We lend prosthetic hands to limb-fitting clinics, for trial fittings and while a patient's own hand is under repair.
We need an adult left myoelectric hand with a lifelike cover. Each one passes through many users, and few of them are gentle with a borrowed hand.

1. We take 1,500 a year, at no more than 3,500 euros each, complete with whatever goes into the socket.
2. It runs on the socket's 7.2 V battery, which cuts out at 4 A, and on two muscle electrodes. Speed and grip follow the muscle signal.
3. It pinches with up to 100 N, holds a 5 kg object by pinching it, and swings its fingers at 120 degrees a second in free air. Fingertips and thumb open at least 90 mm.
4. It keeps its grip when the battery goes flat. The closed fingers carry 250 N, like a heavy bag pulling straight away from the forearm.
5. Without power, a trapped wearer or helper can pull it open with no more than 180 N at the tips.
6. The wearer takes it off the socket and puts it back without tools, and the electrical connection is made in the same move. On the socket it turns by hand through at least 300 degrees, and stays where it is set with the 5 kg in its grip.
7. Our clinics laminate their sockets for the 50 mm wrist size.
8. Complete with its socket part it weighs no more than 590 g. It reaches no more than 200 mm from the socket's end to the fingertips, and the palm is no wider than 85 mm.
9. It meets rain, sweat and food. Its outside is washed between users, and a clinic can replace the worn outside in minutes without opening the works.
10. Our workshop can change the motor and the wearing parts of the drive.

# The design

**What the pinch asks for**

I let the fingers reach about 74 mm from their pivot to the tip's centre, and the thumb 66 mm, which stays within the allowed length. If both move, 100 N takes 100 × (0.074 + 0.066) = 14 N m. The bag is the other large load. On the closed middle finger it hangs 55 mm in front of the pivot, which makes 250 × 0.055 = 13.8 N m, now trying to open the hand.

A motor for each digit would grip more naturally, but 590 g and 3,500 euros speak for one motor and one gear train. Index and middle finger are therefore one rigid group, driven against the thumb. Ring and little finger carry no load, so a 2 mm spring wire holds them up inside the soft hand.

**One motor, two speeds**

I take an ironless motor of 22 × 24 mm and 46 g. At 2.8 A, safely under the battery's 4 A, it gives about 19 mN m. With one fixed ratio it fails either way:

- At 1950:1 the fingers move at 24 degrees a second and need two seconds for their 48 degrees.
- At 390:1, with about 63 % efficiency, 19 mN m becomes 4.7 N m, or 33 N of pinch.

So the gears have to shift by themselves. Three planetary stages of 5:1 share module 0.4 and 12, 18 and 48 teeth. The second stage's ring is free. A slip spring on a drum drags it along with 37 mN m, so the stage turns as one block and the whole ratio is 5 × 5 × 3 × 5.2 = 390. At roughly 18 N of grip the spring slips, the ring is pushed backward, and a wrap spring jams it in the gear case. The ratio is then 1950. The slipping spring takes its share: 19 × 5 − 37 = 58 mN m, and 58 × 390 × 0.63 gives 14 N m.

Motor and gears form a row 55 mm long. Laid across the palm it would save a bevel pair. But the finger pivots' cheeks measure 26 mm over their outsides, and 81 mm doesn't go into the 80 mm that an 85 mm palm leaves between its skins. I stand the row on the forearm's axis and let the motor reach 16 mm into the wrist. A bevel pair of 12 and 36 teeth turns the drive across the palm. There a 10-tooth pinion moves a sector of a 52-tooth wheel on the finger group.

The sector's teeth carry 14 / 0.0208 = 670 N on a face of 8 mm, so pinion and sector are case-hardened, as are the third stage's sun and planets. The first two stages carry less and run bronze planets on alloy steel. The cross shaft turns in a 606 ball bearing and a needle bearing. I estimate up to 560 N on the 606, against a static 835 N.

A crossed link of 35 mm with two 12 mm cranks turns the thumb the other way. In a closed pinch it carries 100 × 66 / (12 × cos 28°) = 620 N, which is 41 MPa on bronze bushes of 5 × 3 mm.

**Holding on, and letting go**

A self-locking worm would hold the grip without current. But it passes less than half of its work, which at the same ratio would cut the pinch to about 50 N. Instead a second wrap spring sits behind the first stage. The motor's side winds it free of the case, and the fingers' side spreads it into the bore.

The hand must still be pulled open, so a clutch goes between the lock and the fingers. It has to hold the bag's 13.8 N m and slip before 180 N at the tips. Four disc springs press the bevel wheel between a flat bronze washer and a bronze cone with 750 N. At a friction of 0.1 the washer gives 0.45 N m and the cone 2.9 N m. Times 5.2, that is 17 N m at the fingers. Pulling the tips apart then takes about 130 N when closed and 160 N near fully open.

When the hand opens fully, the fingers' crank pin meets the end of a slot in the chassis. Even at the clutch's 17 N m that is 1,420 N on 5 × 5 mm, or 57 MPa, and the link takes none of it.

**Frame and skins**

Chassis, finger group and thumb are milled from aluminium 7075. At 1,500 a year a die-casting tool could pay, but casting alloys are far weaker, and these sections are thin. If the middle finger alone takes the bag, its weakest section, at the wire's screw, sees 250 N × 47 mm over about 50 mm³, some 235 MPa, about half of what 7075 bears.

The outside has two layers. A soft inner hand of TPE, 2 mm thick on the digits and 1.2 mm in the thumb's web, gives the shape and seals the works above the wrist. Over it goes a silicone cover of 1 mm. A single thick skin would open the works at every change. PVC would be cheaper than silicone, but food and ink stain it.

**The wrist**

A threaded stud would hold the hand well, but it makes neither the quick change nor the electrical connection. A release button would lie under the cover's cuff. So the hand plugs in, and a twist frees it. Seven 4 mm balls lock a spigot into a track in the coupling insert, and the bag loads each with 250 / 7 = 36 N on average. As it hangs about 40 mm off the wrist's axis, it also bends the spigot with 10 N m, and the worst ball's load is still to be worked out. Turned 28 degrees past its normal range against a spring, a cam ring lets the balls sink.

Four spring-steel ratchet rings, each 1 mm thick, click into 24 notches at an estimated 3.0 N m. The 5 kg object asks for 1.7 N m if it hangs at the middle fingertip, but for 49 × 0.048 = 2.35 N m if it is centred between the pads. Rings of 0.8 mm would click at 2.4 N m, and with a slicker grease at 2.1, which is 0.25 too little.

The insert is stainless steel, turned and hardened where balls and noses run. It screws into an aluminium lamination ring of 50 mm.

**Wiring**

Four coaxial contacts carry supply and signals through the turning wrist. Their four leads run up beside the motor, through a rubber grommet, to a locking plug on the board, and two more run back to the motor. The board lies in an ABS housing beside the chassis. It chops the motor current at about 2.8 A, and each hand's limit is trimmed on a pinch gauge. A slide switch is worked through the skins.

**Building and servicing it**

The drive is stacked from its bearing cap down to the motor and goes into the chassis from below. The wrist follows, then cross shaft and clutch, the digits, the controller and the skins. The motor's flange screws into the gear case, and behind it the input ring and both wrap springs come out. The three case screws lie under the cross shaft and its bevel wheel, so that shaft has to come out before the drive does.

**Check against the brief**

- Price: not costed; quotes at 1,500 a year must show no more than 3,500 euros before release. One motor, one gear train, bought bearings and four identical ratchet rings serve it.
- Battery: met, with the current chopped at 2.8 of the 4 A. Speed and grip that follow the muscle signal are to be tested, as the board's circuit and software are still to be worked out.
- Pinch of 100 N: not shown, to be tested with the skins on. An estimated 14.2 N m against 14 leaves nothing for their drag; if it falls short, the current limit must rise toward the plugs' 3 A. Even half of that grip takes 2 A, which the motor bears only a third of the time, so the controller must cut the current once the lock holds.
- 5 kg: 49 N on two faces needs a friction of 0.25. To be tested on wet objects.
- 120 degrees a second: 7,800 rpm / 390, at 7.2 V. To be tested, since the skins drag.
- Opening: met, about 100 mm against 90.
- Grip without power: met by calculation. When the clutch slips, the lock's spring carries 44 of the 67 mN m that it holds at a friction of 0.06, and the shifting one 175 of 226.
- 250 N: to be tested. At a friction of 0.1 the clutch's margin over the bag is about a fifth, and wear eats into it. Setting it higher would endanger the sector, whose flanks reach the 2,200 MPa that they bear at 14 × (2,200 / 1,910)² = 18.6 N m, only a tenth above the clutch's 17. So the workshop measures each clutch between loans, by pulling the closed fingers open with a spring scale at the middle fingertip: they should give at about 17 / 0.074 = 230 N. The thumb is left free, as its detent could give before a clutch that is too tight. When the clutch has strayed, it is set back to 17 N m at its nut, under the controller.
- Pulling open: missed if only the fingers or only the thumb are pulled, otherwise to be tested. At a friction of 0.1 it takes at most about 160 N if fingers and thumb are pulled apart, but 17 / 0.074 = 230 N if only the fingers are pulled, and 17 / 0.066 = 260 N if only the thumb is. At 0.15 even pulling them apart would take 190 to 230 N, so the grease matters, and each clutch is set at its nut and tested before the hand goes out. As 180 N on the fingers alone makes only 13.3 N m, less than the bag's 13.8, no clutch setting serves both: the thumb, which the bag doesn't load, needs a spring detent that gives between 130 and 180 N at its tip, and room for it has to be found. Any weaker, it could drop the 5 kg, which in a full grip can load the thumb with 100 + 49 × 74 / 140 = 126 N. The fingers alone will still take 230 N, so a card with each hand shows wearers and helpers to pull the thumb. The pull at the fingers misses your limit, so I have to ask you: is a release at the thumb enough? The model below doesn't have the detent yet, and can't be released before it is in.
- Wrist: quick change and turn met, with 330 degrees against 300. Holding the 5 kg is to be tested: 3.0 N m against 2.35 leaves a margin of about a quarter, but a slicker grease could bring the ratchet down to 2.1 / 0.8 = 2.6 N m, only a tenth above the load. The price of the 1 mm rings is that the hand turns a quarter harder than with 0.8 mm. Run dry, the ratchet clicks only at about 6 N m, so the workshop has to grease it between loans.
- 50 mm socket size: met by the lamination ring's 50 mm outside.
- Mass: missed. I estimate about 680 g, much of it in the steel gears and the steel insert. Balls, noses and teeth need that steel, so I see no cheap way to save 90 g: would 680 g do for you?
- Size: met, about 180 of 200 mm long with the fingers fully open, and 77 of 85 mm wide.
- Wet and washing: not met yet. The inner hand's clamped rim is the only seal. The spigot's open end lets water reach contacts and drive, and needs a seal against the socket and a cap for washing; neither is in the model yet.
- Changing the outside: met as to the works, which stay closed as the cover peels off. That it takes only minutes is to be tried.
- Workshop repair: met, at the cost of taking out the cross shaft.
- Rough users: not shown. The clutch gives when the fingers are forced, but drops and sideways knocks have yet to be calculated and tested.

design.py (build123d, millimetres) builds the pieces and their assembly, and ends with product, the parts list, where each made piece names the folder of its shop programs. Part 1 of 3:

FILE: design.py
import math
from functools import cache
from itertools import pairwise

from build123d import *


# ---- Skin ----
COVER_WALL, INNER_WALL = 1.0, 2.0
# The inner hand has its full wall on the digits; it is thinner round the palm, and thinnest between thumb and fingers, where the fast gear stretches it
PALM_WALL, PALM_TOP, WEB_WALL, WEB_AT, WEB_R = 1.5, (160, 178), 1.2, (12, -14, 163), (20, 32)
SKIN_TILT = 41  # cover and inner hand have their own z along the line that parts thumb from fingers
# Cuff and wrist: z, x of the middle, half depth, half width. The first row only steers the rolled-in end
CUFF = [(-2, 1.5, 20, 20), (-0.5, 1.5, 25, 24), (4, 1, 28.5, 27.5), (10, 0.5, 30.5, 30), (19, -0.5, 31, 31.5), (30, -0.5, 30.5, 32), (46, -0.5, 29.5, 31),
        (62, 0, 28.5, 29.5), (76, 0, 28, 28), (84, 0, 28, 28), (91, 0, 28, 28), (96.5, 0, 28, 28), (99, 0, 27.5, 28), (103, 0, 27, 28)]
WRIST_ROW = 9  # the inner hand's rim begins here
# Hoops round the hand, from the thumb side over the back to the palm
HEEL = [[(-5, -29, 112), (-18.5, -22.5, 112), (-26.5, -10, 112), (-27.5, 5, 112), (-21.5, 19, 112), (-10, 28.5, 112),
         (5, 29.5, 112), (18, 21.5, 112), (26, 8, 111), (28.5, -7, 110), (23.5, -19.5, 110), (11, -27.5, 111)],
        [(-7, -32.5, 123), (-21, -25, 123), (-27.5, -11, 123), (-28, 6, 123), (-21, 22, 123), (-9, 33.5, 122),
         (7, 34.5, 122), (20, 23, 122), (28, 8.5, 121), (33.5, -7, 119), (29, -22, 119), (13, -31, 122)],
        [(-10, -35.5, 135), (-24, -26, 135), (-29, -9, 136), (-27.5, 9, 136), (-20, 26, 135), (-5, 38.5, 134),
         (13, 34, 134), (20, 19, 134), (30, 8, 132), (37, -7, 127), (34, -24.5, 127), (15, -34, 134)]]
PALM = [(-12, -37, 148), (-22, -33.5, 148), (-28, -25.5, 148), (-29, -16, 149), (-30, -6.5, 149), (-29, 3, 149), (-27, 12, 148), (-23.5, 21, 147),
        (-18.5, 29.5, 146), (-11, 36.5, 145), (-1, 40, 145), (10, 37.5, 145), (17, 30, 145), (17.5, 21.5, 146), (16, 13.5, 147), (19, 6, 149),
        (27, 5, 144), (35, 1.5, 138.5), (40, -7, 135), (41.5, -16, 134), (39, -24, 135.5), (30, -30.5, 140), (18, -33, 146), (3, -34.5, 150)]
THUMB_WEB = [(12, -6.5, 161), (11, -16, 164), (9, -26, 161)]
KNUCKLES = [[(-13, -37, 159), (-23, -34, 159), (-31, -26, 160), (-28.5, -16, 163), (-33.5, -6.5, 166), (-28, 3, 164), (-29, 12.5, 162), (-22, 21.5, 160),
             (-19, 30, 157), (-11, 37.5, 156), (-1, 40.5, 155), (10, 37.5, 155), (17, 30, 156), (15.5, 21.5, 158), (11.5, 12.5, 160), (9, 3, 162),
             (5, -6.5, 166), (4, -16, 167), (3, -26, 166), (-3, -34, 162)],
            [(-10, -36.5, 172), (-19, -33.5, 173), (-22.5, -26, 174), (-19.5, -16.5, 176), (-26, -6.5, 176), (-19, 3, 177), (-21.5, 12.5, 175), (-15, 22, 172),
             (-13, 31, 167), (-9, 38, 165), (0, 40, 164), (8.5, 37.5, 164), (12, 30.5, 164), (7.5, 22, 169), (7, 12.5, 172), (2, 3, 176),
             (3, -6.5, 176), (-1, -16.5, 178), (2, -26, 176), (-2, -33.5, 174)]]
FINGER_WEBS = [(-10, -16.5, 180), (-8, 3, 180), (-4, 22, 174)]
# Digits, a row at each hoop: x and z of the back, x and z of the palm side, y of the middle, width; last the tip
DIGITS = {
    "index": [(-17.5, 185, 4, 181, -26.5, 19), (-14.5, 194, 6, 187, -26.5, 18.5), (-13, 199, 6, 188.5, -26.5, 19), (-10.5, 203, 5, 189.5, -26.5, 19.5),
              (-7, 205.5, 6.5, 190, -26.5, 19), (-2.5, 207.5, 9, 190.5, -26.5, 18.5), (5, 211, 14, 193.5, -26.5, 18), (13, 215.5, 19.5, 197, -26, 18),
              (15.5, 217, 20, 200, -26, 18.5), (18.5, 218, 22.5, 199.5, -26, 18), (25, 219.5, 29, 201.5, -26, 18.5), (31.5, 220.5, 35.5, 203.5, -26, 18),
              (38, 220.5, 39.5, 208, -26, 14), (41, -26, 213.5)],
    "middle": [(-18.5, 188.5, 3, 183.5, -6.5, 18.5), (-13.5, 198.5, 5, 191, -6.5, 18), (-11, 204, 5.5, 192.5, -6.5, 18.5), (-8, 209, 5, 194, -6.5, 19),
               (-4, 211, 7, 194, -6.5, 18.5), (0.5, 213, 10, 195, -6.5, 18), (8, 217, 16, 198.5, -6.5, 17.5), (16, 220.5, 21.5, 202, -6.5, 17.5),
               (19, 221.5, 22.5, 204, -6.5, 18), (21.5, 222.5, 25.5, 203.5, -6.5, 17.5), (28.5, 223, 32.5, 205, -6.5, 18), (35.5, 224.5, 40, 207.5, -6.5, 17.5),
               (42, 225, 44, 212, -6.5, 14), (45, -6.5, 218.5)],
    "ring": [(-17, 188.5, 3.5, 184.5, 13, 17.5), (-15, 197.5, 3.5, 192, 13, 17), (-14, 203, 3.5, 193.5, 13.5, 17.5), (-12.5, 207.5, 3, 195.5, 13.5, 18),
             (-9, 210.5, 4.5, 196, 13.5, 17.5), (-5, 213, 7, 198, 13.5, 17), (1, 217.5, 11, 202, 13.5, 16.5), (6.5, 222, 16.5, 207, 13.5, 16.5),
             (8.5, 224, 17.5, 210, 13.5, 17), (11, 226, 20, 210.5, 13.5, 16.5), (16, 228, 25, 214, 13.5, 17), (21.5, 231.5, 29.5, 218, 13.5, 16.5),
             (27, 233.5, 31.5, 223.5, 13.5, 13), (31, 13.5, 229.5)],
    "little": [(-11, 173, 9.5, 171, 31.5, 16.5), (-10, 180, 8, 177, 32, 15.5), (-9.5, 185, 7, 179, 32, 15.5), (-8.5, 189, 6, 181, 32, 16),
               (-6, 192, 7, 181.5, 32, 15.5), (-3, 194, 9, 183, 32, 15), (1.5, 197.5, 12, 185.5, 32, 15), (6.5, 200.5, 15, 188, 32, 14.5),
               (8.5, 202, 15.5, 190.5, 32, 15), (10.5, 203.5, 18, 190.5, 32, 14.5), (15.5, 206.5, 23, 193.5, 32, 15), (21, 209.5, 27.5, 197, 32, 14.5),
               (26, 211, 30, 202, 32, 11.5), (29.5, 32, 207.5)],
    "thumb": [(44, 141.5, 21, 163.5, -16, 30), (48, 149.5, 27.5, 165.5, -16, 27), (51.5, 156.5, 33, 170.5, -16, 24.5), (55.5, 163.5, 37, 177, -16, 23),
              (58.5, 169, 40.5, 181, -16, 23.5), (60.5, 172.5, 42.5, 182, -16, 24), (62, 177.5, 41.5, 186, -16, 23.5), (64.5, 185, 44.5, 192.5, -16, 24),
              (67, 192.5, 48.5, 198.5, -16, 22.5), (68, 200, 54.5, 203, -16, 17), (62, -16, 204)]}
# Folds: chain, hoop, first and last point round it (0 is the back of a digit), depth
FOLDS = [*[(name, *fold) for name in ("index", "middle", "ring", "little") for fold in
           ((0, 2, 5 if name == "index" else 6, 0.4), (4, 2, 6, 0.4), (9, 2, 6, 0.4), (3, -1, 1, 0.25), (4, -1, 1, 0.25), (5, -1, 1, 0.25), (8, -1, 1, 0.2), (9, -1, 1, 0.2))],
         ("thumb", 2, 5, 8, 0.3), ("thumb", 3, 5, 8, 0.3), ("thumb", 5, 3, 9, 0.45), ("thumb", 5, -2, 1, 0.25),
         ("palm", 1, 11, 17, 0.4), ("arm", 11, 13, 28, 0.25), ("arm", 12, 14, 25, 0.2)]
# Creases on the thumb side: depth, and x and z of start, middle and end
CREASES = [(0.35, (-12, 169), (-5, 170.5), (0.5, 172.5)),  # root of the index
           (0.35, (-12, 157), (-2, 161), (4.5, 164)), (0.2, (-14.5, 158.5), (-9.5, 160), (-5, 161.5)), (0.25, (8, 162.5), (4, 159.5), (-0.5, 151.5)),  # palm lines
           (0.35, (26.5, 163), (29.5, 157.5), (35.5, 150.5)), (0.35, (32, 167), (33.5, 163.5), (36.5, 160)),  # root of the thumb
           *[(0.2, *line) for line in (((9, 159), (6, 155), (3.5, 150)), ((11, 158), (8.5, 153), (7, 148)), ((10.5, 150), (9.5, 143), (8.5, 137)), ((15.5, 159.5), (13.5, 152), (12, 138)),
                                       ((16.5, 157), (16, 151), (17, 144.5)), ((18, 157), (18.5, 151.5), (19, 146)), ((20, 158), (21.5, 152), (22.5, 145.5)),
                                       ((22, 158.5), (23.5, 152.5), (25, 147.5)))]]  # the fan on the web
# Lines across the knuckles: their hoops on each digit, half their angle round it, depth
KNUCKLE_LINES, KNUCKLE_ANGLE, KNUCKLE_DEPTH = {**dict.fromkeys(("index", "middle", "ring", "little"), (2.2, 2.6, 4.5, 8.5)), "thumb": (0.8, 3.7, 4.4)}, 65, 0.2
# Nails: hoops of root and free edge, half the angle round the digit, thickness at the free edge
NAILS = {"index": (10.8, 12.95, 60, 1.1), "middle": (10.8, 12.9, 62, 1.5), "ring": (10.7, 12.8, 56, 1.2), "little": (10.9, 12.8, 52, 1.1), "thumb": (7.85, 9.9, 53, 1.5)}
NAIL_BED, NAIL_ROOT = 0.4, 0.65  # depth of the inlay, thickness at the root

# ---- Axes, as x and z, and fits
FINGER_PIVOT, THUMB_PIVOT, CROSS_SHAFT = (-15, 160), (20, 136), (0, 140)
CLOSED, OPEN = -7, 41  # the skins meet, and the drive has 3 degrees more to squeeze them; they stand 100 apart
CRANK, CRANK_ANGLE = 12, 107  # the two cranks stand square to the link in the middle of the range
PRESS, RUN, RING_PRESS = 0.02, 0.04, 0.006  # on a diameter: interference, play, and interference at a bearing's ring (k5, N7)
LEAD_IN, PIN_LEAD_IN = 0.3, 0.2
PITCH = {2: 0.4, 2.5: 0.45, 3: 0.5, 5: 0.8}


def polar(radius, angle, centre=(0, 0)):
    return centre[0] + radius * math.cos(math.radians(angle)), centre[1] + radius * math.sin(math.radians(angle))


def stepped(start, *steps, first=0.0, last=0.0):
    """A turned outline as (diameter, z), from steps (diameter, z of its end); first and last are the end chamfers, negative in a bore."""
    points = []
    for d, end in steps:
        points, start = [*points, (d, start), (d, end)], end
    (d0, z0), (d1, z1) = points[0], points[-1]
    head = [(d0 - 2 * first, z0), (d0, z0 + abs(first))] if first else points[:1]
    tail = [(d1, z1 - abs(last)), (d1 - 2 * last, z1)] if last else points[-1:]
    return [*head, *points[1:-1], *tail]


def link_span(grip, thumb):
    return math.dist(polar(CRANK, grip - CRANK_ANGLE, FINGER_PIVOT), polar(CRANK, CRANK_ANGLE - thumb, THUMB_PIVOT))


LINK_LENGTH = link_span(0, 0)
THUMB_CLOSED, THUMB_OPEN = -7.3, 40.8  # what the link gives at the two ends

# ---- Quick-disconnect wrist; its pieces have z = 0 at the end of the spigot
WRIST_Z, SPIGOT_D, SPIGOT_L, WRIST_D, WRIST_L = 34.5, 32, 32.7, 45, 42.5
# The cam ring backs the balls in pockets, out of which no pull rolls them. Turned through its travel against the return spring, it lets them sink into its flutes.
# As the hand comes off, the latch spring drops it onto the guide pins, which keep it open; pushed home, it is lifted off them by the plug's shoulder and snaps shut
CAM_D, CAM_Z, CAM_L, CAM_FLANGE, CAM_TRAVEL, CAM_DROP, LATCH_PLAY = 25.8, 6, 9, 4, 28, 1.6, 3
CAM_R, POCKET, FLUTE = CAM_D / 2 - RUN, (5, 0.15), (10, 1.05)  # diameter and depth; a ball that sinks 0.9 frees the hand
CAM_OUT = stepped(0, (2 * CAM_R, CAM_L), first=0.3, last=0.3)
CAM_BORE = stepped(0, (13.2, CAM_FLANGE), (21.8, CAM_L), first=-0.3)
BALL_D, BALLS, BALL_Z, BALL_HOLE, BALL_MOUTH, BALL_LIP = 4, 7, 12.6, 4.1, 3.8, 15.5
BALL_R, BALL_ANGLES = CAM_R + BALL_D / 2, [60 + 360 / BALLS * k for k in range(BALLS)]
GUIDE_D, GUIDE_L, GUIDE_R, GUIDE_Z, GUIDE_ANGLES = 2, 5, 10.85, 6.6, (14, 194)
# The guide pins' ways under the cam ring: depth, and the turn at which each begins
REBATES = ((GUIDE_Z + GUIDE_D / 2 + 0.3 - CAM_Z, 0), (GUIDE_Z + GUIDE_D / 2 + CAM_DROP - CAM_Z, CAM_TRAVEL - LATCH_PLAY))
RETURN_WIRE, RETURN_R, RETURN_PITCH, RETURN_ANGLES, RETURN_BEND, RETURN_LEGS = 2, 9.5, 2.1, (90, 990), 2.5, (2.2, 3)
RETURN_Z, RETURN_FREE = CAM_Z + CAM_FLANGE + RETURN_WIRE / 2, 22  # it shuts the cam ring with 0.4 N m, and resists the release with 0.9
# The release ring lies between a shoulder and a snap ring. Its upper dog turns the cam ring but slides in it, so that no knock on the lower dog lifts the latch.
# The lower dog overlaps the stop pin by 5.7, and locked balls stop the hand 4.3 short: a cam ring that has shut too soon is twisted open in the socket
RELEASE_ANGLE, RELEASE_Z, RELEASE_T, RELEASE_DS, RELEASE_SEAT, RELEASE_DOG_W = 112.5, 2.3, 1.8, (16.2, 26.8), 27, 2.4
LOWER_DOG, UPPER_DOG = (11.9, 6), (10.3, 3.9)  # outer radius and length
RELEASE_OUT = stepped(-LOWER_DOG[1], (2 * LOWER_DOG[0], 0), (RELEASE_DS[1], RELEASE_T), (2 * UPPER_DOG[0], RELEASE_T + UPPER_DOG[1]))
RELEASE_BORE = stepped(-LOWER_DOG[1], (RELEASE_DS[0], RELEASE_T + UPPER_DOG[1]))
SNAP_DS, SNAP_T, SNAP_Z = (24.5, 28), 1.2, (1, 2.25)  # snap ring SB 27 and its groove
STOP_R, STOP_D, STOP_L = 10.5, 3, 10  # stop pin and dogs bear a twist of 5 N m
WRIST_RANGE = 180 - math.degrees(math.asin((STOP_D + RELEASE_DOG_W) / 2 / STOP_R))
WEB_Z, RECEIVER_Z, RECEIVER_L, RECEIVER_D, RECEIVER_SCREWS = (17.4, 20.2), 13.6, 8, 16.6, [polar(10.6, a) for a in (0, 180)]
CONTACT_DS, CONTACT_L, CONTACT_WALL = (14.5, 11, 7.5, 4), 1.5, 0.9  # ground, plus, open signal, close signal
CONTACT_STRAIN, BARB, BARB_Z = 0.008, 0.3, 1  # the land stretches its moulded seat no more than the plastic bears; the barb bites in and holds
CONTACT_NAMES = ("Ground contact", "Plus contact", "Open contact", "Close contact")
TAG_ANGLES, TAG_W, TAG_TOP, LEAD_D = (86, 110, 45, 150), 1.2, RECEIVER_L + 1.8, 1  # each contact has a solder tag that stands out of the receiver
# A fence round the tags, open for the leads, carries an insulating cover; the motor's terminals pass 0.7 above it, at whatever angle its thread ends
FENCE_R, FENCE_T, FENCE_H, FENCE_GAP, TAG_COVER_T = 7.7, 1, 2.2, (52, 133), 0.5
PILOT_D, PILOT_L, SEAL_Z = 32, 1.5, (SPIGOT_L + 3.8, SPIGOT_L + 6.8)
RATCHET_Z = SPIGOT_L - 2.5  # the rings' seat, under the lead-in of the coupling insert
WRIST_OUT = stepped(0, (SPIGOT_D - 0.06, RATCHET_Z), (40.6, SPIGOT_L), (WRIST_D, SEAL_Z[0]), (WRIST_D - 1.6, SEAL_Z[1]), (WRIST_D, WRIST_L), first=0.6, last=0.5)
WRIST_BORE = stepped(0, (RELEASE_SEAT, SNAP_Z[0]), (SNAP_DS[1], SNAP_Z[1]), (RELEASE_SEAT, RELEASE_Z + RELEASE_T + 0.1), (CAM_D, WEB_Z[0]), (RECEIVER_D + 0.15, WEB_Z[1]),
                     (28.6, RATCHET_Z + 2), (30, WRIST_L - PILOT_L - 0.3), (PILOT_D, WRIST_L), first=-0.3, last=-0.3)
FOOT_SCREWS = [(sx * 8, sy * 16.5) for sx in (-1, 1) for sy in (-1, 1)]
HOLLOW_R, HOLLOW_W, HOLLOW_DEPTH, HOLLOWS = 18.7, 3.5, 8.5, ((0, 33), (90, 10), (180, 33), (270, 10))  # they lighten the wrist's head: middle and half angle
# Four rings, every other one turned over, click either way at 3 N m greased, 2.6 at a friction of 0.05, 4 at 0.2 and 6.1 dry, at 0.35; the payload asks up to 2.35
RATCHET_RINGS, RATCHET_T, RATCHET_SCREW_R, RATCHET_ANGLES, RATCHET_RS = 4, 1, 18.3, (45, 135, 225, 315), (16.1, 17.6, 20.3)  # radii of bore, hub and arms
ARM_ROOT, ARM_NOSE, ARM_END, ARM_GAP, ARM_WS = 10, 67.5, 73.5, 80, (1.7, 1)  # angles from an arm's screw; its width at root and nose
NOSE_R, NOSE_PRELOAD, NOSE_CREEP = 2, 0.55, 0.6  # pressed in, a nose moves so many degrees on; it is cut that much short, and all sixteen seat together
NOTCHES, NOTCH_DEPTH, NOTCH_FLANK, NOTCH_FLOOR_R, NOTCH_CREST_R = 24, 0.4, 25, 1.6, 1.5
MOUTH_D, MOUTH_Z, GREASE_GROOVE = 41.6, RATCHET_Z - RATCHET_RINGS * RATCHET_T - 1.9, (42.8, 1.6)
NOSE_SEAT = MOUTH_D / 2 + NOTCH_DEPTH - NOSE_R
# The coupling insert is one piece of steel, hardened from the ball track up to the notches. Its thread lies below them, and stays soft; a lug under its floor holds the stop pin
FLOOR_Z, STOP_LUG_Z, STOP_LUG_R, STOP_LUG_W = (-5.2, -4), -8, 7.5, 6
COLLAR_D, COLLAR_Z, SOCKET_THREAD, THREAD_Z, HARD_Z = WRIST_D - 0.06, 23, (36, 1), (3.5, 8.5), 10
INSERT_D, INSERT_FIT, TRACK_D, LAND_Z = 33.8, SPIGOT_D + 0.02, 34, BALL_Z + 2.8
INSERT_OUT = [*stepped(STOP_LUG_Z, (INSERT_D, THREAD_Z[0] - 1.1)), *stepped(THREAD_Z[0], (SOCKET_THREAD[0], THREAD_Z[1]), (34.6, HARD_Z), (SOCKET_THREAD[0], COLLAR_Z - 0.5)),
              (SOCKET_THREAD[0] + 1, COLLAR_Z), *stepped(COLLAR_Z, (COLLAR_D, SPIGOT_L - 0.1), last=0.15)]
TRACK = [(INSERT_FIT, BALL_Z - 1.8), (TRACK_D, BALL_Z - 0.6), (TRACK_D, BALL_Z + 0.6), (INSERT_FIT, BALL_Z + 1.8)]
INSERT_BORE = [*stepped(STOP_LUG_Z, (2 * STOP_LUG_R, FLOOR_Z[0]), (10.1, FLOOR_Z[1])), (INSERT_FIT, FLOOR_Z[1]), *TRACK, (INSERT_FIT, LAND_Z),
               *stepped(LAND_Z + 1.1, (34.2, MOUTH_Z), last=-0.8),
               *stepped(MOUTH_Z, (GREASE_GROOVE[0], MOUTH_Z + GREASE_GROOVE[1]), (MOUTH_D, RATCHET_Z)), (MOUTH_D + 2.2, SPIGOT_L - 0.1)]
# The 50 mm size of lamination ring; the socket's laminate keys into its two grooves
LAMINATION_OUT = stepped(THREAD_Z[0], (42, 5), (38.8, 12), (42, 13.5), (38.8, COLLAR_Z - 1.8), (50, SPIGOT_L - 0.1), first=0.4, last=0.4)
LAMINATION_BORE = [*stepped(THREAD_Z[0], (SOCKET_THREAD[0], THREAD_Z[1] + 0.5), (SOCKET_THREAD[0] + 0.3, COLLAR_Z), last=-0.5),
                   *stepped(COLLAR_Z, (WRIST_D, SPIGOT_L - 0.1), last=-0.3)]
RIM_D, LOCK_RING_Z = 48.8, (SEAL_Z[0] - 2.5, SEAL_Z[1] + 1)
LOCK_RING_OUT = stepped(LOCK_RING_Z[0], (53.4, LOCK_RING_Z[1]), first=0.4, last=0.4)
LOCK_RING_BORE = stepped(LOCK_RING_Z[0], (RIM_D - 0.5, LOCK_RING_Z[1]), last=-0.8)

# ---- Two-speed transmission: three stages of 5:1. The back lock follows the first; the second turns as one block until the grip meets a load
MODULE, SUN_Z, PLANET_Z, RING_Z, BACKLASH = 0.4, 12, 18, 48, 0.04
ORBIT, STAGE, PLANET_ANGLES = MODULE * (SUN_Z + PLANET_Z) / 2, 1 + RING_Z / SUN_Z, (0, 120, 240)
GEAR_W, DISC_T, CARRIER_T, SHIFT_DISC_T, GAP, PIN_D, PLANET_BORE, SHAFT_BORE = 2.5, 1.5, 5.7, 7.7, 0.1, 2, 2.05, 2.03
# The third stage is case-hardened, and its sun floats between the planets; a full grip presses their flanks with 1070 MPa, where they bear 1450
OUTPUT_PIN_D, OUTPUT_PLANET_BORE, SUN_BORE = 3, 3.03, 2.2
MOTOR_Z, MOTOR_D, MOTOR_L, MOTOR_SCREW_R, FLANGE_T = 85.2, 22, 24.2, 6, 3.5
LEAD_R, LEAD_WAYS = MOTOR_D / 2 + 1.1, [77 + 9 * k for k in range(6)]  # where the leads run up beside the motor
STAGE_1_Z = MOTOR_Z + FLANGE_T + GAP
CARRIER_Z = STAGE_1_Z + GEAR_W + GAP
LOCK_DISC_Z = CARRIER_Z + CARRIER_T + GAP
SHIFT_DISC_Z = LOCK_DISC_Z + DISC_T
STAGE_2_Z = SHIFT_DISC_Z + SHIFT_DISC_T + GAP
SHIFT_CARRIER_Z = STAGE_2_Z + GEAR_W + GAP
STAGE_3_Z = SHIFT_CARRIER_Z + DISC_T + GAP
OUTPUT_Z = STAGE_3_Z + GEAR_W + GAP
SUN_L, LONG_SUN_L, CARRIER_D = DISC_T + GAP + GEAR_W, STAGE_2_Z + GEAR_W - LOCK_DISC_Z, 17
# The motor's flange screws into the case; behind it the input ring and both wrap springs come out
FLANGE_THREAD, THREAD_RELIEF, FLANGE_NECK, FLANGE_FLATS, RING_SEAT = (25, 0.5), 0.8, 0.3, 25, 24.5
CASE_Z, CASE_TOP, LOCK_BORE, CASE_D, CASE_FLANGE, CAP_PILOT = MOTOR_Z - THREAD_RELIEF, 116, 24, 27, 28.4, 20.4
RING_TIP, SUN_ROOT = MODULE * (RING_Z - 1.5), MODULE * (SUN_Z - 2) + 0.1
CASE_SCREWS, CASE_FLANGE_T = [polar(12.2, a) for a in (20, 160, 270)], 3.5
RING_SCREW_ANGLE, RING_SCREW_Z = 300, STAGE_1_Z + GEAR_W / 2 - CASE_Z
CASE_L, LOCK_SPAN = CASE_TOP - CASE_Z, (STAGE_1_Z + GEAR_W - CASE_Z, SHIFT_CARRIER_Z - CASE_Z)
TEETH_SPAN = (LOCK_SPAN[1], OUTPUT_Z + 0.2 - CASE_Z)
CASE_OUT = stepped(0, (CASE_FLANGE, LOCK_SPAN[0] + 1), (CASE_D, LOCK_SPAN[1] + 1), (22, CASE_L - CASE_FLANGE_T), (CASE_FLANGE, CASE_L), first=0.3, last=0.3)
CASE_BORE = stepped(0, (FLANGE_THREAD[0], FLANGE_T), (FLANGE_THREAD[0] + 0.2, FLANGE_T + THREAD_RELIEF), (RING_SEAT, LOCK_SPAN[0]), (LOCK_BORE, LOCK_SPAN[1]),
                    (RING_TIP, TEETH_SPAN[1]), (CAP_PILOT, CASE_L), first=-0.3, last=-0.2)
FLANGE_OUT = stepped(-2, (CASE_D, -THREAD_RELIEF), (FLANGE_THREAD[0] - 0.8, FLANGE_NECK), (FLANGE_THREAD[0], FLANGE_T), last=0.3)
FLANGE_BORE = stepped(-2, (MOTOR_D + 0.2, 0), (7, 1.3), (6.4, FLANGE_T), first=-0.3)
INPUT_RING_OUT, INPUT_RING_BORE = stepped(0, (RING_SEAT - RUN, GEAR_W)), stepped(0, (RING_TIP, GEAR_W))
# Each wrap spring lies between the two ledges of its driver, and the dog reaches past both its tangs
DRIVER_D, LEDGE_D, LEDGES, CUP_D, CARRIER_FLOOR = 21.6, LOCK_BORE - 0.2, (0.8, 0.5), 15, 2
NOTCH_FOOT, DOG_W, DOG_R = 8.2, 3.8, (9.7, 11.3)
# A tang stands so many degrees off the dog, and as many off the wall of the driver's notch: the tangs' gap may shrink or grow by 2.9, where bore, wire and coiling move it by 1.3
TANG_PLAY = 8
CARRIER_OUT, SHIFT_DISC_OUT = (stepped(0, (LEDGE_D, LEDGES[0]), (DRIVER_D, high - LEDGES[1]), (LEDGE_D, high)) for high in (CARRIER_T, SHIFT_DISC_T))
CARRIER_BORE = stepped(0, (PLANET_BORE, CARRIER_FLOOR), (CUP_D, CARRIER_T))
LOCK_DISC_OUT = stepped(GAP - CARRIER_T, (2 * DOG_R[1], 0), (LEDGE_D, DISC_T))
LOCK_DISC_BORE = stepped(GAP - CARRIER_T, (2 * DOG_R[0], 0), (SUN_ROOT, DISC_T))
SHIFT_RING_OUT = stepped(GAP - SHIFT_DISC_T, (2 * DOG_R[1], 0), (LOCK_BORE - 0.1, GEAR_W))
SHIFT_RING_BORE = stepped(GAP - SHIFT_DISC_T, (2 * DOG_R[0], 0), (RING_TIP, GEAR_W))
SHIFT_CARRIER_OUT = stepped(0, (CARRIER_D, DISC_T))
# The slip spring grips the hub's drum, and either wall of the shift disc's window unwinds it. So its own bend, and hardly the friction, sets its torque:
# 37 mN m, which is 2.5 N m at the fingers, or 18 N of grip; 31 at a friction of 0.05, and 40 at 0.15
HUB_D, DRUM_D, DRUM_Z, SHIFT_FLOOR = 8, 10, (1.1, 7), 1
SLIP_WIRE, SLIP_PITCH, SLIP_COILS, SLIP_OVERLAP, SLIP_FREE, SLIP_TANG_L, SLIP_PLAY, SLIP_WINDOW_R = 0.8, 0.82, 6, 16, 105, 2.2, 12, 9.9
SLIP_R, SLIP_ANGLE = (DRUM_D + SLIP_WIRE) / 2, 360 * SLIP_COILS + SLIP_OVERLAP
HUB_OUT = stepped(0, (HUB_D - RUN, DRUM_Z[0]), (DRUM_D, DRUM_Z[1]), (CUP_D - 0.2, SHIFT_DISC_T), first=0.3)
SHIFT_DISC_BORE = stepped(0, (HUB_D + GAP, SHIFT_FLOOR), (CUP_D, SHIFT_DISC_T))
# Wire and coils. Free, the springs are 2.6 and 2 wider than their bore, and drag with 5 and 8 mN m.
# At a friction of 0.06 they hold 67 and 226 mN m; when the slip clutch gives, they carry 44 and 175
LOCK_COILS, SHIFT_COILS, WRAP_FREE, TANG_BEND, TANG_L = (0.5, 7), (0.6, 9), -250, 1, 0.9
# Bore, outside, width, inner ring. In a full grip the 695 carries 300 N of a static 430, each 606 up to 560 of 835, the needle bearing 550 of 1200
BEARINGS, NEEDLE_BEARING = {"695": (5, 13, 4, 7.6), "606": (6, 17, 6, 9.3)}, (6, 10, 6)
CAP_T, CAP_BOSS, CAP_SEAT, OUTPUT_HEX = 4, 20, 0.5, 4
CAP_STEP = CAP_SEAT + BEARINGS["695"][2]
CAP_L = CAP_STEP + BEARINGS["606"][2]
CAP_OUT = stepped(-2, (CAP_PILOT - 0.03, 0), (CASE_FLANGE, CAP_T), (CAP_BOSS - 0.03, CAP_L), first=0.3, last=0.4)
CAP_BORE = stepped(-2, (18, -0.8), (11, CAP_SEAT), (BEARINGS["695"][1] - RING_PRESS, CAP_STEP), (BEARINGS["606"][1] - RING_PRESS, CAP_L), last=-0.3)
OUTPUT_L = CASE_TOP + CAP_SEAT - OUTPUT_Z
OUTPUT_OUT, OUTPUT_BORE = stepped(0, (CARRIER_D, DISC_T), (7.4, OUTPUT_L)), stepped(0, (OUTPUT_HEX, OUTPUT_L))

# ---- Bevel stage, slip clutch and output pinion; the bevel gears have z = 0 at their common apex
BEVEL_MODULE, BEVEL_Z, BEVEL_SHIFT, BEVEL_BACKLASH, BEVEL_ROOT_R = 0.7, (12, 36), 0.35, 0.07, 0.25
PINION_TOE, PINION_HEEL, CENTRE_PIN_L, CENTRE_HOLE = 8.9, 12.9, 25.6, 4
WHEEL_R, WHEEL_WEB, WHEEL_BACK, WHEEL_BORE = (8.5, 12.8), (4.3, 6.3), 8.9, 8
CHEEKS = ((-25, -20), (-5, 1))
# The near bearing alone locates the cross shaft, which floats in the needle bearing: its outer ring lies between a shoulder and two keepers, its inner between the teeth and a clip
SHOULDER_D, SHOULDER_Y = 15, CHEEKS[0][1] - 1
BOSS_Y = SHOULDER_Y - BEARINGS["606"][2]  # the near cheek is thicker round its bearing
# The clutch runs greased, bronze on hardened steel. Four disc springs in series press the plate's cone into the wheel with 750 N, over a travel of 1.6.
# At a friction of 0.1 it slips at 17 N m at the fingers, and holds 14 until 0.38 of that travel is lost.
# The shim behind the lining sets the bevel mesh, and is changed by undoing the clutch nut
CLUTCH_D, LINING_T, CLUTCH_HEX, SHIM_T = 15.6, 1, 5, 0.2
CONE_D, CONE_ANGLE, WEAR_GAP, PLATE_BOSS = 20.6, 15, 0.5, 2.4
SPRINGS, SPRING_DS, SPRING_T, SPRING_CONE, SEAT_T, NUT_T = 4, (10.2, 20), 0.8, 0.14, 0.9, 2.5
CLUTCH_Y, PLATE_Y = CHEEKS[1][1] + 0.3, WHEEL_WEB[1] + WEAR_GAP
PLATE_T, SEAT_Y = WHEEL_BACK - PLATE_Y, WHEEL_BACK + SPRINGS * (SPRING_T + SPRING_CONE)
NUT_Y = SEAT_Y + SEAT_T


def cone_d(y):
    return CONE_D - 2 * (WHEEL_BACK - y) * math.tan(math.radians(CONE_ANGLE))


SHIM_Y = WHEEL_WEB[0] - LINING_T - SHIM_T
CLUTCH_OUT = stepped(CLUTCH_Y, (8, SHIM_Y - 1.5), (CLUTCH_D, SHIM_Y), (WHEEL_BORE - RUN, WHEEL_WEB[1] - 0.1), last=0.3)
CLUTCH_BORE = stepped(CLUTCH_Y, (CLUTCH_HEX + RUN, WHEEL_WEB[1] - 0.1))
LINING_OUT, LINING_BORE = stepped(0, (CLUTCH_D, LINING_T)), stepped(0, (WHEEL_BORE + 0.2, LINING_T))
PLATE_OUT = [(cone_d(PLATE_Y), 0), (CONE_D, PLATE_T), *stepped(PLATE_T, (SPRING_DS[0] - 0.2, PLATE_T + PLATE_BOSS), last=0.2)]
PLATE_HEX = CLUTCH_HEX + 0.1  # the cone centres the plate, which slides freely on the shaft's hexagon
PLATE_BORE = stepped(0, (PLATE_HEX, PLATE_T + PLATE_BOSS))
SEAT_OUT, SEAT_BORE = stepped(-0.85, (SPRING_DS[0] - 0.2, 0), (13, SEAT_T), first=0.2), stepped(-0.85, (5.1, SEAT_T))
# Both case-hardened; on the sector's face of 8 a full grip presses the flanks with 1910 MPa, where they bear 2200
OUT_MODULE, OUT_Z, OUT_SHIFT, OUT_BACKLASH, OUT_FACE, SECTOR_T = 0.8, (10, 52), (0.5, -0.25), 0.05, 9.6, 8
SHAFT_TIP = 10.1  # the pinion's teeth are shortened to a land of 0.37; the contact ratio is 1.29
MESH_ANGLE = math.degrees(math.atan2(CROSS_SHAFT[1] - FINGER_PIVOT[1], CROSS_SHAFT[0] - FINGER_PIVOT[0]))
SHAFT_TEETH, SHAFT_HEX = (SHOULDER_Y, SHOULDER_Y + OUT_FACE), (CLUTCH_Y, WHEEL_BACK + PLATE_BOSS)
SHAFT_END, JOURNALS = 17, (5.975, 5.995)
SHAFT_OUT = stepped(BOSS_Y - 1.9, (5.9, BOSS_Y - 0.75), (5, BOSS_Y), (JOURNALS[0], SHAFT_TEETH[0]), (SHAFT_TIP, SHAFT_TEETH[1]), (JOURNALS[1], SHAFT_HEX[1]),
                    (3.9, SHAFT_HEX[1] + 1.2), (5, SHAFT_END), first=0.2, last=0.5)  # its first groove takes a clip DIN 6799 5

# ---- Chassis; outlines are rows of x, z and radius, negative in a hollow
FOOT_Z, FOOT_T, FOOT_D, FOOT_BORE = WRIST_Z + WRIST_L, 3.5, 44, 29
HEAD_Z, PORTAL_X, PORTAL_Y, LEG_T, LUG_R = (CASE_TOP + CAP_T, 126), 17.5, 13, 3, 6
PORTAL_R, LEG_WINDOW_D, LEG_WINDOW_ZS = 4.2, 14, (92, 108.5)
CHEEK = [(PORTAL_X - 1.5, HEAD_Z[0] + 1.5, 1.5), (PORTAL_X + PORTAL_R, HEAD_Z[1] - 0.4, -PORTAL_R), (*THUMB_PIVOT, LUG_R), (*FINGER_PIVOT, LUG_R)]
CHEEK_HEELS = [(-9, HEAD_Z[0] + 5, 5), (5 - PORTAL_X, HEAD_Z[1], 5)]
CHEEK_WINDOWS, WINDOW_D = [polar(CRANK, -80, FINGER_PIVOT), (-10, 131)], 5  # a punch reaches the crank pin through the first
PINION_ROOM, KEY_HOLE = (11.5, 131.8), 6
KEEPER_SCREWS = [polar(10.8, a, CROSS_SHAFT) for a in (55, 180)]
BOSS = [row for place in KEEPER_SCREWS for row in ((*place, 2.8), (*CROSS_SHAFT, 10.4))]
PIVOT_D, BUSH_D, BUSH_L, BUSH_FLANGE = 5, 7, 5, 0.5
LINK_PIN_D, LINK_PIN_L, CRANK_PIN_L, DOWEL_D, DOWEL_L = 5, 10, 20, 3, 12
# The fingers' crank pin runs in a slot of the near cheek, whose end is the opening stop: it takes the drive's whole torque at 57 MPa, and the link none of it
STOP_SLOT_W, STOP_SLOT_START = LINK_PIN_D + 0.2, CLOSED - CRANK_ANGLE - 10
STOP_SLOT_END = OPEN - CRANK_ANGLE - math.degrees((STOP_SLOT_W - LINK_PIN_D) / 2 / CRANK)
BUSH_OUT = stepped(-BUSH_FLANGE, (10, 0), (BUSH_D + PRESS, BUSH_L), first=LEAD_IN, last=LEAD_IN)
BUSH_BORE = stepped(-BUSH_FLANGE, (PIVOT_D + RUN, BUSH_L))
PIVOT_Y = CHEEKS[0][0] - 0.25
PIVOT_GRIP = CHEEKS[1][1] + 0.1 - PIVOT_Y
PIVOT_OUT = stepped(-1, (8, 0), (PIVOT_D, PIVOT_GRIP), (4, PIVOT_GRIP + 0.75), (PIVOT_D - 0.2, PIVOT_GRIP + 2), first=0.3, last=0.4)

# ---- Digits, each with x = z = 0 at its pivot
END_PLAY = 0.2  # between the bushes; the sector, which is part of the fingers' hub, is ground to its width
HUB_Y = (CHEEKS[0][1] + BUSH_FLANGE + END_PLAY / 2, CHEEKS[1][0] - BUSH_FLANGE - END_PLAY / 2)
BLADE_T, FINGER_T, LINK_T, LINK_W, LINK_EYE = 6, 5, 3, 4, 5
LINK_BORE, CRANK_BOSS = 7, 4.8  # a full pinch presses the link's bushes with 42 MPa
LINK_BUSH_OUT, LINK_BUSH_BORE = stepped(0, (LINK_BORE + PRESS, LINK_T), last=0.2), stepped(0, (LINK_PIN_D + RUN, LINK_T))
LINK_Y = (HUB_Y[0] + SECTOR_T, HUB_Y[0] + SECTOR_T + LINK_T + 0.3)
FINGER_CRANK, THUMB_CRANK = polar(CRANK, -CRANK_ANGLE), polar(CRANK, CRANK_ANGLE)
BRIDGE, BRIDGE_R, BRIDGE_TOP = (4.5, 11.5), 4.5, 15.5
SECTOR_SCREW, SECTOR_DOWEL, SECTOR_TEETH, SECTOR_WINDOW, SECTOR_WINDOW_D = polar(10.5, 12), polar(11.5, -20), (-7, 2), polar(11.3, -7), 9
SECTOR_PLAY = 0.02  # the dowel alone fits the sector closely; pivot and crank pin, which are pressed into the fingers, slip through it
INDEX_Y, MIDDLE_Y = -28.5, -9
# Spines from root to tip: x, z, half the depth
INDEX_SPINE = [(*BRIDGE, BRIDGE_R), (11.5, 37, 4.3), (33, 48.3, 3.5), (45, 51, 3)]
MIDDLE_SPINE = [(*BRIDGE, BRIDGE_R), (13.5, 41.5, 4.3), (35.5, 52.7, 3.5), (49, 55, 3)]
THUMB_SPINE = [(0, 0, LUG_R), (23, 26, 5.5), (31, 42.5, 4.5), (36, 55.5, 4)]
FINGER_HOLES, THUMB_HOLES = 3, 4.5
FORK_FLOOR, PAD_STRETCH = 4.5, 0.2
FINGER_PAD, THUMB_PAD = (11.6, 11.6, 8), (14, 16.6, 9)  # depth, width, length behind the tip's centre; snug in the inner hand
# The wire's cranked end lies in a groove along the middle finger and hooks through it, so that it can't turn; a screw and washer keep it in
WIRE_D, WIRE_BEND, WIRE_CRANK, WIRE_SIDE = 2, 2.5, 14, 1.45
WIRE_ANGLE = math.degrees(math.atan2(MIDDLE_SPINE[1][1] - BRIDGE[1], MIDDLE_SPINE[1][0] - BRIDGE[0]))
WIRE_ROOT, WIRE_Y = polar(WIRE_SIDE, WIRE_ANGLE + 90, BRIDGE), MIDDLE_Y + FINGER_T - WIRE_D / 2
WIRE_HOOK, WIRE_SCREW = polar(WIRE_CRANK, WIRE_ANGLE, WIRE_ROOT), polar(WIRE_CRANK / 2, WIRE_ANGLE, polar(WIRE_SIDE, WIRE_ANGLE - 90, BRIDGE))
WIRE = [*[(x, y, z) for (x, z), y in ((WIRE_HOOK, MIDDLE_Y - 0.5), (WIRE_HOOK, WIRE_Y), (WIRE_ROOT, WIRE_Y), (WIRE_ROOT, 9.3))], (10.5, 9.3, 42), (36, 9.3, 62.5),
        (36, 17.7, 62.5), (10.5, 17.7, 42), (12, 17.7, 6), (12, 35.4, 6), (14.5, 35.4, 26), (34.5, 35.4, 41), (34.5, 28.6, 41), (22.5, 28.6, 32)]

# ---- Controller; its own x points to the back of the hand, y to the fingers, z away from the chassis
BOX_AT, BOX_SIZE, BOX_WALL, BOX_R, BOX_DRAFT = (-1.7, 17.5, 135), (27, 32), 1.2, 3, 1
BOARD_Z, BOARD_T, LID_H, BOARD_SIZE, BOARD_SHIFT = 2, 1, 3.8, (24, 25.5), -1.75
BOARD_TOP = BOARD_Z + BOARD_T
BOX_SCREWS, BOX_BOSS, BOX_HOLE = [(-9, -12), (9, -12)], 5, 2.3
# Away from the screws an eye of the lid slides over a catch of the base: it keeps the housing shut against the detent spring, and the bar's stops in place
CATCH_W, CATCH_OUT, CATCH_H, CATCH_LEAD_IN, EYE_W, EYE_DRAFT = 6, 0.9, 1.2, 0.25, 6.3, 4
SOCKETS = {"Supply": ((0, -10.4), 0, 4), "Motor": ((7.9, -1), 90, 2)}  # place, turn, poles; 1.5 mm locking plugs, 3 A
SWITCH_AT, SWITCH_TRAVEL, BAR_Y, BAR_W, BAR_T, BAR_LIFT, BAR_ENDS = (-2, 8.6), 1.5, 12, 2.4, 2, 0.2, (-14.6, 15)
# Two ribs with broad heads stand 1.4 and 0.5 above the switch bar. A handle of 30 lies on them, and moves the bar 0.1 at most; a fingertip goes between them,
# and pushes it over its detent at 0.75. Place, tip, and width of the head
GUARDS = ((1.5, -16, 4), (14.9, -15.1, 2.2))
# The detent spring presses into a notch of the bar with 1.3 N; with the switch's own force the bar takes 4 N
DETENT_WIRE, DETENT_BEND, DETENT_SPAN, DETENT_Y, DETENT_NOTCH, DETENT_PRELOAD = 0.5, 0.8, 18, 12.5, 0.25, 0.3
DETENT_FLANK, DETENT_NOSE = 50, 2


# ---- Helpers ----
def section(outside, bore=None):
    """Half the section of a turned piece."""
    bore = bore or [(0, outside[0][1]), (0, outside[-1][1])]
    return Plane.XZ * Face(Wire.make_polygon([(d / 2, z) for d, z in [*outside, *bore[::-1]]]))


def belt(rows):
    """The outline that runs counter-clockwise round these circles."""
    lines = []
    for (x0, y0, r0), (x1, y1, r1) in pairwise([*rows, rows[0]]):
        angle = math.degrees(math.atan2(y1 - y0, x1 - x0) - math.acos((r0 - r1) / math.hypot(x1 - x0, y1 - y0)))
        lines.append(Edge.make_line(polar(r0, angle, (x0, y0)), polar(r1, angle, (x1, y1))))
    arcs = [Edge.make_tangent_arc(a @ 1, a % 1, b @ 0) for a, b in pairwise([*lines, lines[0]])]
    return Face(Wire([edge for pair in zip(lines, arcs) for edge in pair]))


def curved_slot(radius, start, end, width, centre=(0, 0)):
    with BuildSketch() as sketch:
        with Locations(centre):
            SlotArc(Edge.make_circle(radius, start_angle=start, end_angle=end), width)
    return sketch.face()


def knees(spine, side, radius=4):
    """Circles for the inside of each bend of a spine; side 1 is its left."""
    rows = []
    for a, b, c in zip(spine, spine[1:], spine[2:]):
        come, go = (math.degrees(math.atan2(q[1] - p[1], q[0] - p[0])) for p, q in ((a, b), (b, c)))
        rows.append((*polar((b[2] + radius) / math.cos(math.radians(go - come) / 2), (come + go) / 2 + 90 * side, b), -radius))
    return rows


def lightening(spine, pitch=6, start=14):
    """Places for holes at even steps along the first two stretches of a spine."""
    line = Wire.make_polygon([p[:2] for p in spine[:3]], close=False)
    return [tuple(line @ (s / line.length))[:2] for s in range(start, int(line.length) - 2, pitch)]


def at_y(y):
    """The plane across the palm at y, seen from the thumb side."""
    return Plane.XZ.offset(-y)


def blade(face, span):
    return Solid.extrude(at_y(span[0]) * face, (0, span[1] - span[0], 0))


def flank(module, teeth, shift, backlash, radius):
    """Half the angle of an involute tooth at that radius."""
    pressure, pitch = math.radians(20), module * teeth / 2
    roll = math.acos(min(pitch * math.cos(pressure) / radius, 1))
    half = (module * (math.pi / 2 + 2 * shift * math.tan(pressure)) - backlash) / 2 / pitch
    return math.degrees(half + math.tan(pressure) - pressure - math.tan(roll) + roll)


def gear(module, teeth, shift=0.0, backlash=BACKLASH, above=1.0, below=1.25, turn=0.0):
    """A spur gear's outline, with a tooth on x."""
    tip, root = (module * (teeth / 2 + shift + depth) for depth in (above, -below))
    foot = max(root, module * teeth / 2 * math.cos(math.radians(20)))
    side = [(r, flank(module, teeth, shift, backlash, r)) for r in (foot, foot + (tip - foot) * 0.4, tip)]
    edges = []
    for k in range(teeth):
        a, step = turn + 360 * k / teeth, 360 / teeth
        rise, fall = [polar(r, a - half) for r, half in side], [polar(r, a + half) for r, half in side[::-1]]
        gap = [polar(root, a + side[0][1]), polar(root, a + step / 2), polar(root, a + step - side[0][1])]
        edges += [Edge.make_three_point_arc(*arc) for arc in (rise, (rise[2], polar(tip, a), fall[0]), fall, gap)]
        if foot > root:
            edges += [Edge.make_line(polar(root, a - side[0][1]), rise[0]), Edge.make_line(fall[2], gap[0])]
    return Face(Wire(edges))


def ring_teeth():
    return gear(MODULE, RING_Z, 0, -BACKLASH, 1.25, 0.75, 180 / RING_Z)


def sun_seat(tight=2 * PRESS):
    """A spline that is tight over a sun's tips, and so much on each tooth."""
    return gear(MODULE, SUN_Z, 0, BACKLASH + tight, 0.96, 0.85)


def hub_seat():
    """The friction hub's long spline has a major-diameter fit, and is size on size at its flanks."""
    return sun_seat(tight=0)

def bevel_teeth(which, near, far):
    """Straight bevel teeth with round roots, between two planes under the apex, drawn on the back cone."""
    teeth, shift = BEVEL_Z[which], BEVEL_SHIFT * (1 - 2 * which)
    cone, reach = math.atan2(teeth, BEVEL_Z[1 - which]), BEVEL_MODULE * math.hypot(*BEVEL_Z) / 2
    virtual = teeth / math.cos(cone)
    pitch = BEVEL_MODULE * virtual / 2
    radii = [pitch + BEVEL_MODULE * (shift + depth) for depth in (-1.25, -0.7, -0.3, 0.1, 0.55, 1)]
    points = [polar(r, flank(BEVEL_MODULE, virtual, shift, BEVEL_BACKLASH, r)) for r in radii]
    with BuildSketch(mode=Mode.PRIVATE) as gap:  # half the gap between two teeth
        with BuildLine():
            Spline(points)
            Polyline(points[-1], polar(radii[-1], 180 / virtual), polar(radii[0], 180 / virtual), points[0])
        make_face()
        fillet(gap.vertices().sort_by_distance(points[0])[0], BEVEL_ROOT_R)
    side = [sorted((math.tan(cone + math.atan((p.length - pitch) / reach)), math.degrees(math.atan2(p.Y, p.X)) / math.cos(cone)) for p in (edge @ (k / 5) for k in range(6)))
            for edge in gap.edges().filter_by(GeomType.LINE, reverse=True).sort_by(Axis.X)]

    def outline(depth):
        flanks = [[[(*polar(r * depth, 360 * k / teeth + way * half), -depth) for r, half in curve[::-way]] for curve in side[::-way]] for k in range(teeth) for way in (-1, 1)]
        return Wire([edge for a, b in pairwise([*flanks, flanks[0]]) for edge in (*map(Edge.make_spline, a), Edge.make_line(a[-1][-1], b[0][0]))])

    return Solid.make_loft([outline(near), outline(far)], ruled=True)


UP, DOWN = (Align.CENTER, Align.CENTER, Align.MIN), (Align.CENTER, Align.CENTER, Align.MAX)


def hole(d, depth):
    """A hole down from each of the current places."""
    Cylinder(d / 2, depth, align=DOWN, mode=Mode.SUBTRACT)


def seat(d, depth, lead_in=LEAD_IN):
    """A hole with a lead-in."""
    hole(d, depth)
    Cone(d / 2, d / 2 + lead_in, lead_in, align=DOWN, mode=Mode.SUBTRACT)


def tapped(d, depth):
    """A blind thread, drilled three pitches deeper."""
    hole(d, depth)
    hole(d - PITCH[d], depth + 3 * PITCH[d])


def spot(x, y, z, way, turn=0):
    """A place whose z points along +y (way 1) or -y (way -1), turned as seen from the thumb side."""
    return Plane((x, y, z), x_dir=(polar(1, turn)[0], 0, polar(1, turn)[1]), z_dir=(0, way, 0)).location


def radial(radius, angle, z):
    """A place whose z points away from the axis."""
    return Plane((*polar(radius, angle), z), z_dir=(*polar(1, angle), 0)).location


def turned(outside, bore=None):
    with BuildPart() as part:
        revolve(section(outside, bore), Axis.Z)
    return part.part


# ---- Skin: a cage of hoops, smoothed into one surface; cover and inner hand are layers of it ----
def blend(*parts):
    """The sum of (weight, point) pairs."""
    x = y = z = 0.0
    for w, p in parts:
        x, y, z = x + w * p[0], y + w * p[1], z + w * p[2]
    return x, y, z


def mean(points):
    return tuple(sum(c) / len(points) for c in zip(*points))


def hoop(centre, u, v, count, start=0):
    """Cage points of an ellipse with the half axes u and v."""
    grow = 3 / (2 + math.cos(2 * math.pi / count))
    turns = [math.radians(start + 360 * k / count) for k in range(count)]
    return [blend((1, centre), (grow * math.cos(t), u), (grow * math.sin(t), v)) for t in turns]


@cache
def cage():
    """The hand's control cage: its points, its quads, and the hoops of each chain."""
    points, quads, chains = [], [], {}

    def put(new):
        points.extend(new)
        return list(range(len(points) - len(new), len(points)))

    def chain(name, first, rows):
        chains[name] = [first, *map(put, rows)]
        for a, b in pairwise(chains[name]):
            quads.extend((a[(k + 1) % len(a)], a[k], b[k], b[(k + 1) % len(a)]) for k in range(len(a)))
        return chains[name][-1]

    def digit(name, first):
        *rows, tip = DIGITS[name]
        side = -1 if name == "thumb" else 1
        end = chain(name, first, [hoop(((xb + xp) / 2, y, (zb + zp) / 2), ((xb - xp) / 2, 0, (zb - zp) / 2), (0, side * w / 2, 0), len(first))
                                  for xb, zb, xp, zp, y, w in rows])
        middle = mean([points[i] for i in end])
        if name == "thumb":
            crown = put([blend((1, tip), (0.42, points[i]), (-0.42, middle)) for i in end[::3]])
            for k in range(4):
                quads.append((end[3 * k + 1], end[3 * k], end[3 * k - 1], crown[k]))
                quads.append((end[3 * k - 1], end[3 * k - 2], crown[k - 1], crown[k]))
            quads.append(tuple(crown[::-1]))
        else:
            crown = put([blend((1.35, tip), (-0.35, middle))])
            quads.extend((end[k + 1], end[k], end[k - 1], crown[0]) for k in (0, 2, 4, 6))

    arm = [hoop((x, 0, z), (a, 0, 0), (0, -b, 0), 24, 100) for z, x, a, b in CUFF]
    for p in HEEL:
        between = [blend((9 / 16, p[k]), (9 / 16, p[k - 11]), (-1 / 16, p[k - 1]), (-1 / 16, p[k - 10])) for k in range(12)]
        arm.append([q for pair in zip(p, between) for q in pair])
    palm, web = chain("arm", put(arm[0]), [*arm[1:], PALM]), put(THUMB_WEB)
    digit("thumb", palm[19:] + web[::-1] + palm[15:19])
    top = chain("palm", palm[:16] + web + palm[23:], KNUCKLES)
    sides = [top[0], *put(FINGER_WEBS), top[10]]
    for k, name in enumerate(("index", "middle", "ring", "little")):
        digit(name, [*top[2 * k + 2:2 * k + 4], sides[k + 1], *top[17 - 2 * k:20 - 2 * k], sides[k], top[2 * k + 1]])
    return points, quads, chains


def subdivide(points, quads):
    """One Catmull-Clark step; each quad becomes four, in the order of its corners."""
    middles, edges, around = [mean([points[i] for i in q]) for q in quads], {}, [[] for _ in points]
    for middle, q in zip(middles, quads):
        for k in range(4):
            edges.setdefault(frozenset((q[k], q[k - 1])), []).append(middle)
            around[q[k]] += [middle, points[q[k - 1]]]
    new = [blend((1 - 4 / len(a), p), (4 / len(a), mean(a))) for p, a in zip(points, around)]
    at = {edge: len(new) + k for k, edge in enumerate(edges)}
    new += [mean([*beside, *(points[i] for i in edge)]) for edge, beside in edges.items()]
    fine = []
    for m, (a, b, c, d) in enumerate(quads, len(new)):
        ab, bc, cd, da = (at[frozenset(edge)] for edge in ((a, b), (b, c), (c, d), (d, a)))
        fine += [(a, ab, m, da), (ab, b, bc, m), (m, bc, c, cd), (da, m, cd, d)]
    return new + middles, fine


def normals(points, quads):
    sums = [Vector() for _ in points]
    for q in quads:
        a, b, c, d = (points[i] for i in q)
        normal = Vector(blend((1, c), (-1, a))).cross(Vector(blend((1, d), (-1, b)))).normalized()
        for i in q:
            sums[i] += normal
    return [tuple(s.normalized()) for s in sums]


@cache
def half_cage():
    points, quads = subdivide(*cage()[:2])
    return points, quads, normals(points, quads)


def through(grid):
    """The poles of the quartic patch that passes through 5 x 5 points."""
    weights = [(12, 0, 0, 0, 0), (-13, 48, -36, 16, -3), (26 / 3, -128 / 3, 80, -128 / 3, 26 / 3), (-3, 16, -36, 48, -13), (0, 0, 0, 0, 12)]
    for _ in range(2):
        grid = [[blend(*((w / 12, p) for w, p in zip(row, line))) for line in grid] for row in weights]
    return grid


def thinning(point):
    """How much thinner the inner hand is at that point of the skin."""
    zones = ((PALM_WALL, point[2], PALM_TOP), (WEB_WALL, math.dist(point, WEB_AT), WEB_R))
    return max((INNER_WALL - thin) * min(max((end - reach) / (end - full), 0), 1) for thin, reach, (full, end) in zones)


@cache
def layer(depth):
    """The poles of the smooth surface at that depth under the skin, one patch for each quad of the cage; the skin itself has the folds."""
    points, quads, outward = half_cage()
    points, quads = subdivide([blend((1, p), (thinning(p) * (depth > COVER_WALL) - depth, n)) for p, n in zip(points, outward)], quads)
    around = [[] for _ in points]
    for q in quads:
        for k in range(4):
            around[q[k]] += [(4, points[q[k - 1]]), (1, points[q[k - 2]])]
    points = [blend((len(a) / (len(a) + 10), p), (4 / len(a) / (len(a) + 10), blend(*a))) for p, a in zip(points, around)]
    corners, grids = ((0, 0), (1, 0), (1, 1), (0, 1)), {}
    for k, quad in enumerate(cage()[1]):
        spots = {(2 * a[0] + b[0] + c[0], 2 * a[1] + b[1] + c[1]): quads[16 * k + 4 * i + j][n]
                 for i, a in enumerate(corners) for j, b in enumerate(corners) for n, c in enumerate(corners)}
        grids[quad] = [[spots[u, v] for v in range(5)] for u in range(5)]
    dents, rims = {}, {(q[0], q[1]): [line[0] for line in grid] for q, grid in grids.items()}
    for name, row, first, last, deep in FOLDS if depth == 0 else ():
        ids = cage()[2][name][row]
        for k in range(first - 1, last + 1):
            a, b = ids[k % len(ids)], ids[(k + 1) % len(ids)]
            for step, spot in enumerate(rims[b, a][::-1]):
                fade = max(min(k + step / 4 - first + 0.5, last + 0.5 - k - step / 4, 1), 0)
                dents[spot] = blend((-deep * fade * (1 - step / 4), outward[a]), (-deep * fade * step / 4, outward[b]))
    return {quad: [[blend((1, p), (1, dents.get(i, (0, 0, 0)))) for p, i in zip(*lines)] for lines in zip(through([[points[i] for i in line] for line in grid]), grid)]
            for quad, grid in grids.items()}


def sheet(depth, row):
    """The faces of a layer above that row of the cuff, and the poles of the edges that it ends in."""
    patches = list(layer(depth).values())[24 * row:]
    return [Face.make_bezier_surface(p) for p in patches], [[line[0] for line in p] for p in patches[:24]]


def band(rim, other):
    return [Face.make_bezier_surface([a, b]) for a, b in zip(rim, other)]


def sewn(faces):
    solid = Solid(Shell(faces))
    return solid if solid.volume > 0 else Solid(solid.wrapped.Reversed())


def wall(outer, inner, row):
    """The shell between two depths."""
    (outside, rim), (inside, lip) = sheet(outer, row), sheet(inner, row)
    return sewn([*outside, *inside, *band(rim, lip)])


def on_digit(name, row, angle):
    """The point of the skin at that hoop and angle from the digit's back."""
    hoops = cage()[2][name]
    a, b = hoops[int(row)], hoops[int(row) + 1]
    k, u = divmod(angle / 360 * len(a), 1)
    k, n = int(k) % len(a), (int(k) + 1) % len(a)
    shares = [[math.comb(4, i) * t ** i * (1 - t) ** (4 - i) for i in range(5)] for t in (1 - u, row % 1)]
    return Vector(blend(*((s * t, p) for s, line in zip(shares[0], layer(0)[a[n], a[k], b[k], b[n]]) for t, p in zip(shares[1], line))))


def digit_spot(name, row, angle):
    """A point of a digit's skin, and its normal."""
    p = on_digit(name, row, angle)
    return p, (on_digit(name, row + 0.02, angle) - p).cross(on_digit(name, row, angle + 1) - p).normalized()


def side_spot(x, z):
    """The point of the skin on the thumb side, and its normal."""
    patches = [poles for poles in layer(0).values() if math.dist((x, z), poles[2][2][::2]) < 15 and poles[2][2][1] < -15]
    hits = [hit for poles in patches for hit in Face.make_bezier_surface(poles).find_intersection_points(Axis((x, -60, z), (0, 1, 0)))]
    p, normal = min(hits, key=lambda hit: hit[0].Y)
    return p, normal * math.copysign(1, -normal.Y)


def furrow(spots, depth):
    """The ridge in the mould that leaves a line in the skin; it runs out at both ends."""
    sections = []
    for k, ((p, normal), share) in enumerate(zip(spots, (-0.3, 0.8, 1, 0.8, -0.3))):
        across = normal.cross(spots[min(k + 1, 4)][0] - spots[max(k - 1, 0)][0]).normalized() * 0.8
        sections.append(Wire.make_polygon([p - normal * depth * share, p + normal * 0.4 + across, p + normal * 0.4 - across]))
    return Solid.make_loft(sections)


def furrows():
    curves = [(depth, Edge.make_spline(points)) for depth, *points in CREASES]
    return [*[furrow([side_spot(*tuple(curve @ (k / 4))[:2]) for k in range(5)], depth) for depth, curve in curves],
            *[furrow([digit_spot(name, row, KNUCKLE_ANGLE * k / 2) for k in range(-2, 3)], KNUCKLE_DEPTH) for name, rows in KNUCKLE_LINES.items() for row in rows]]
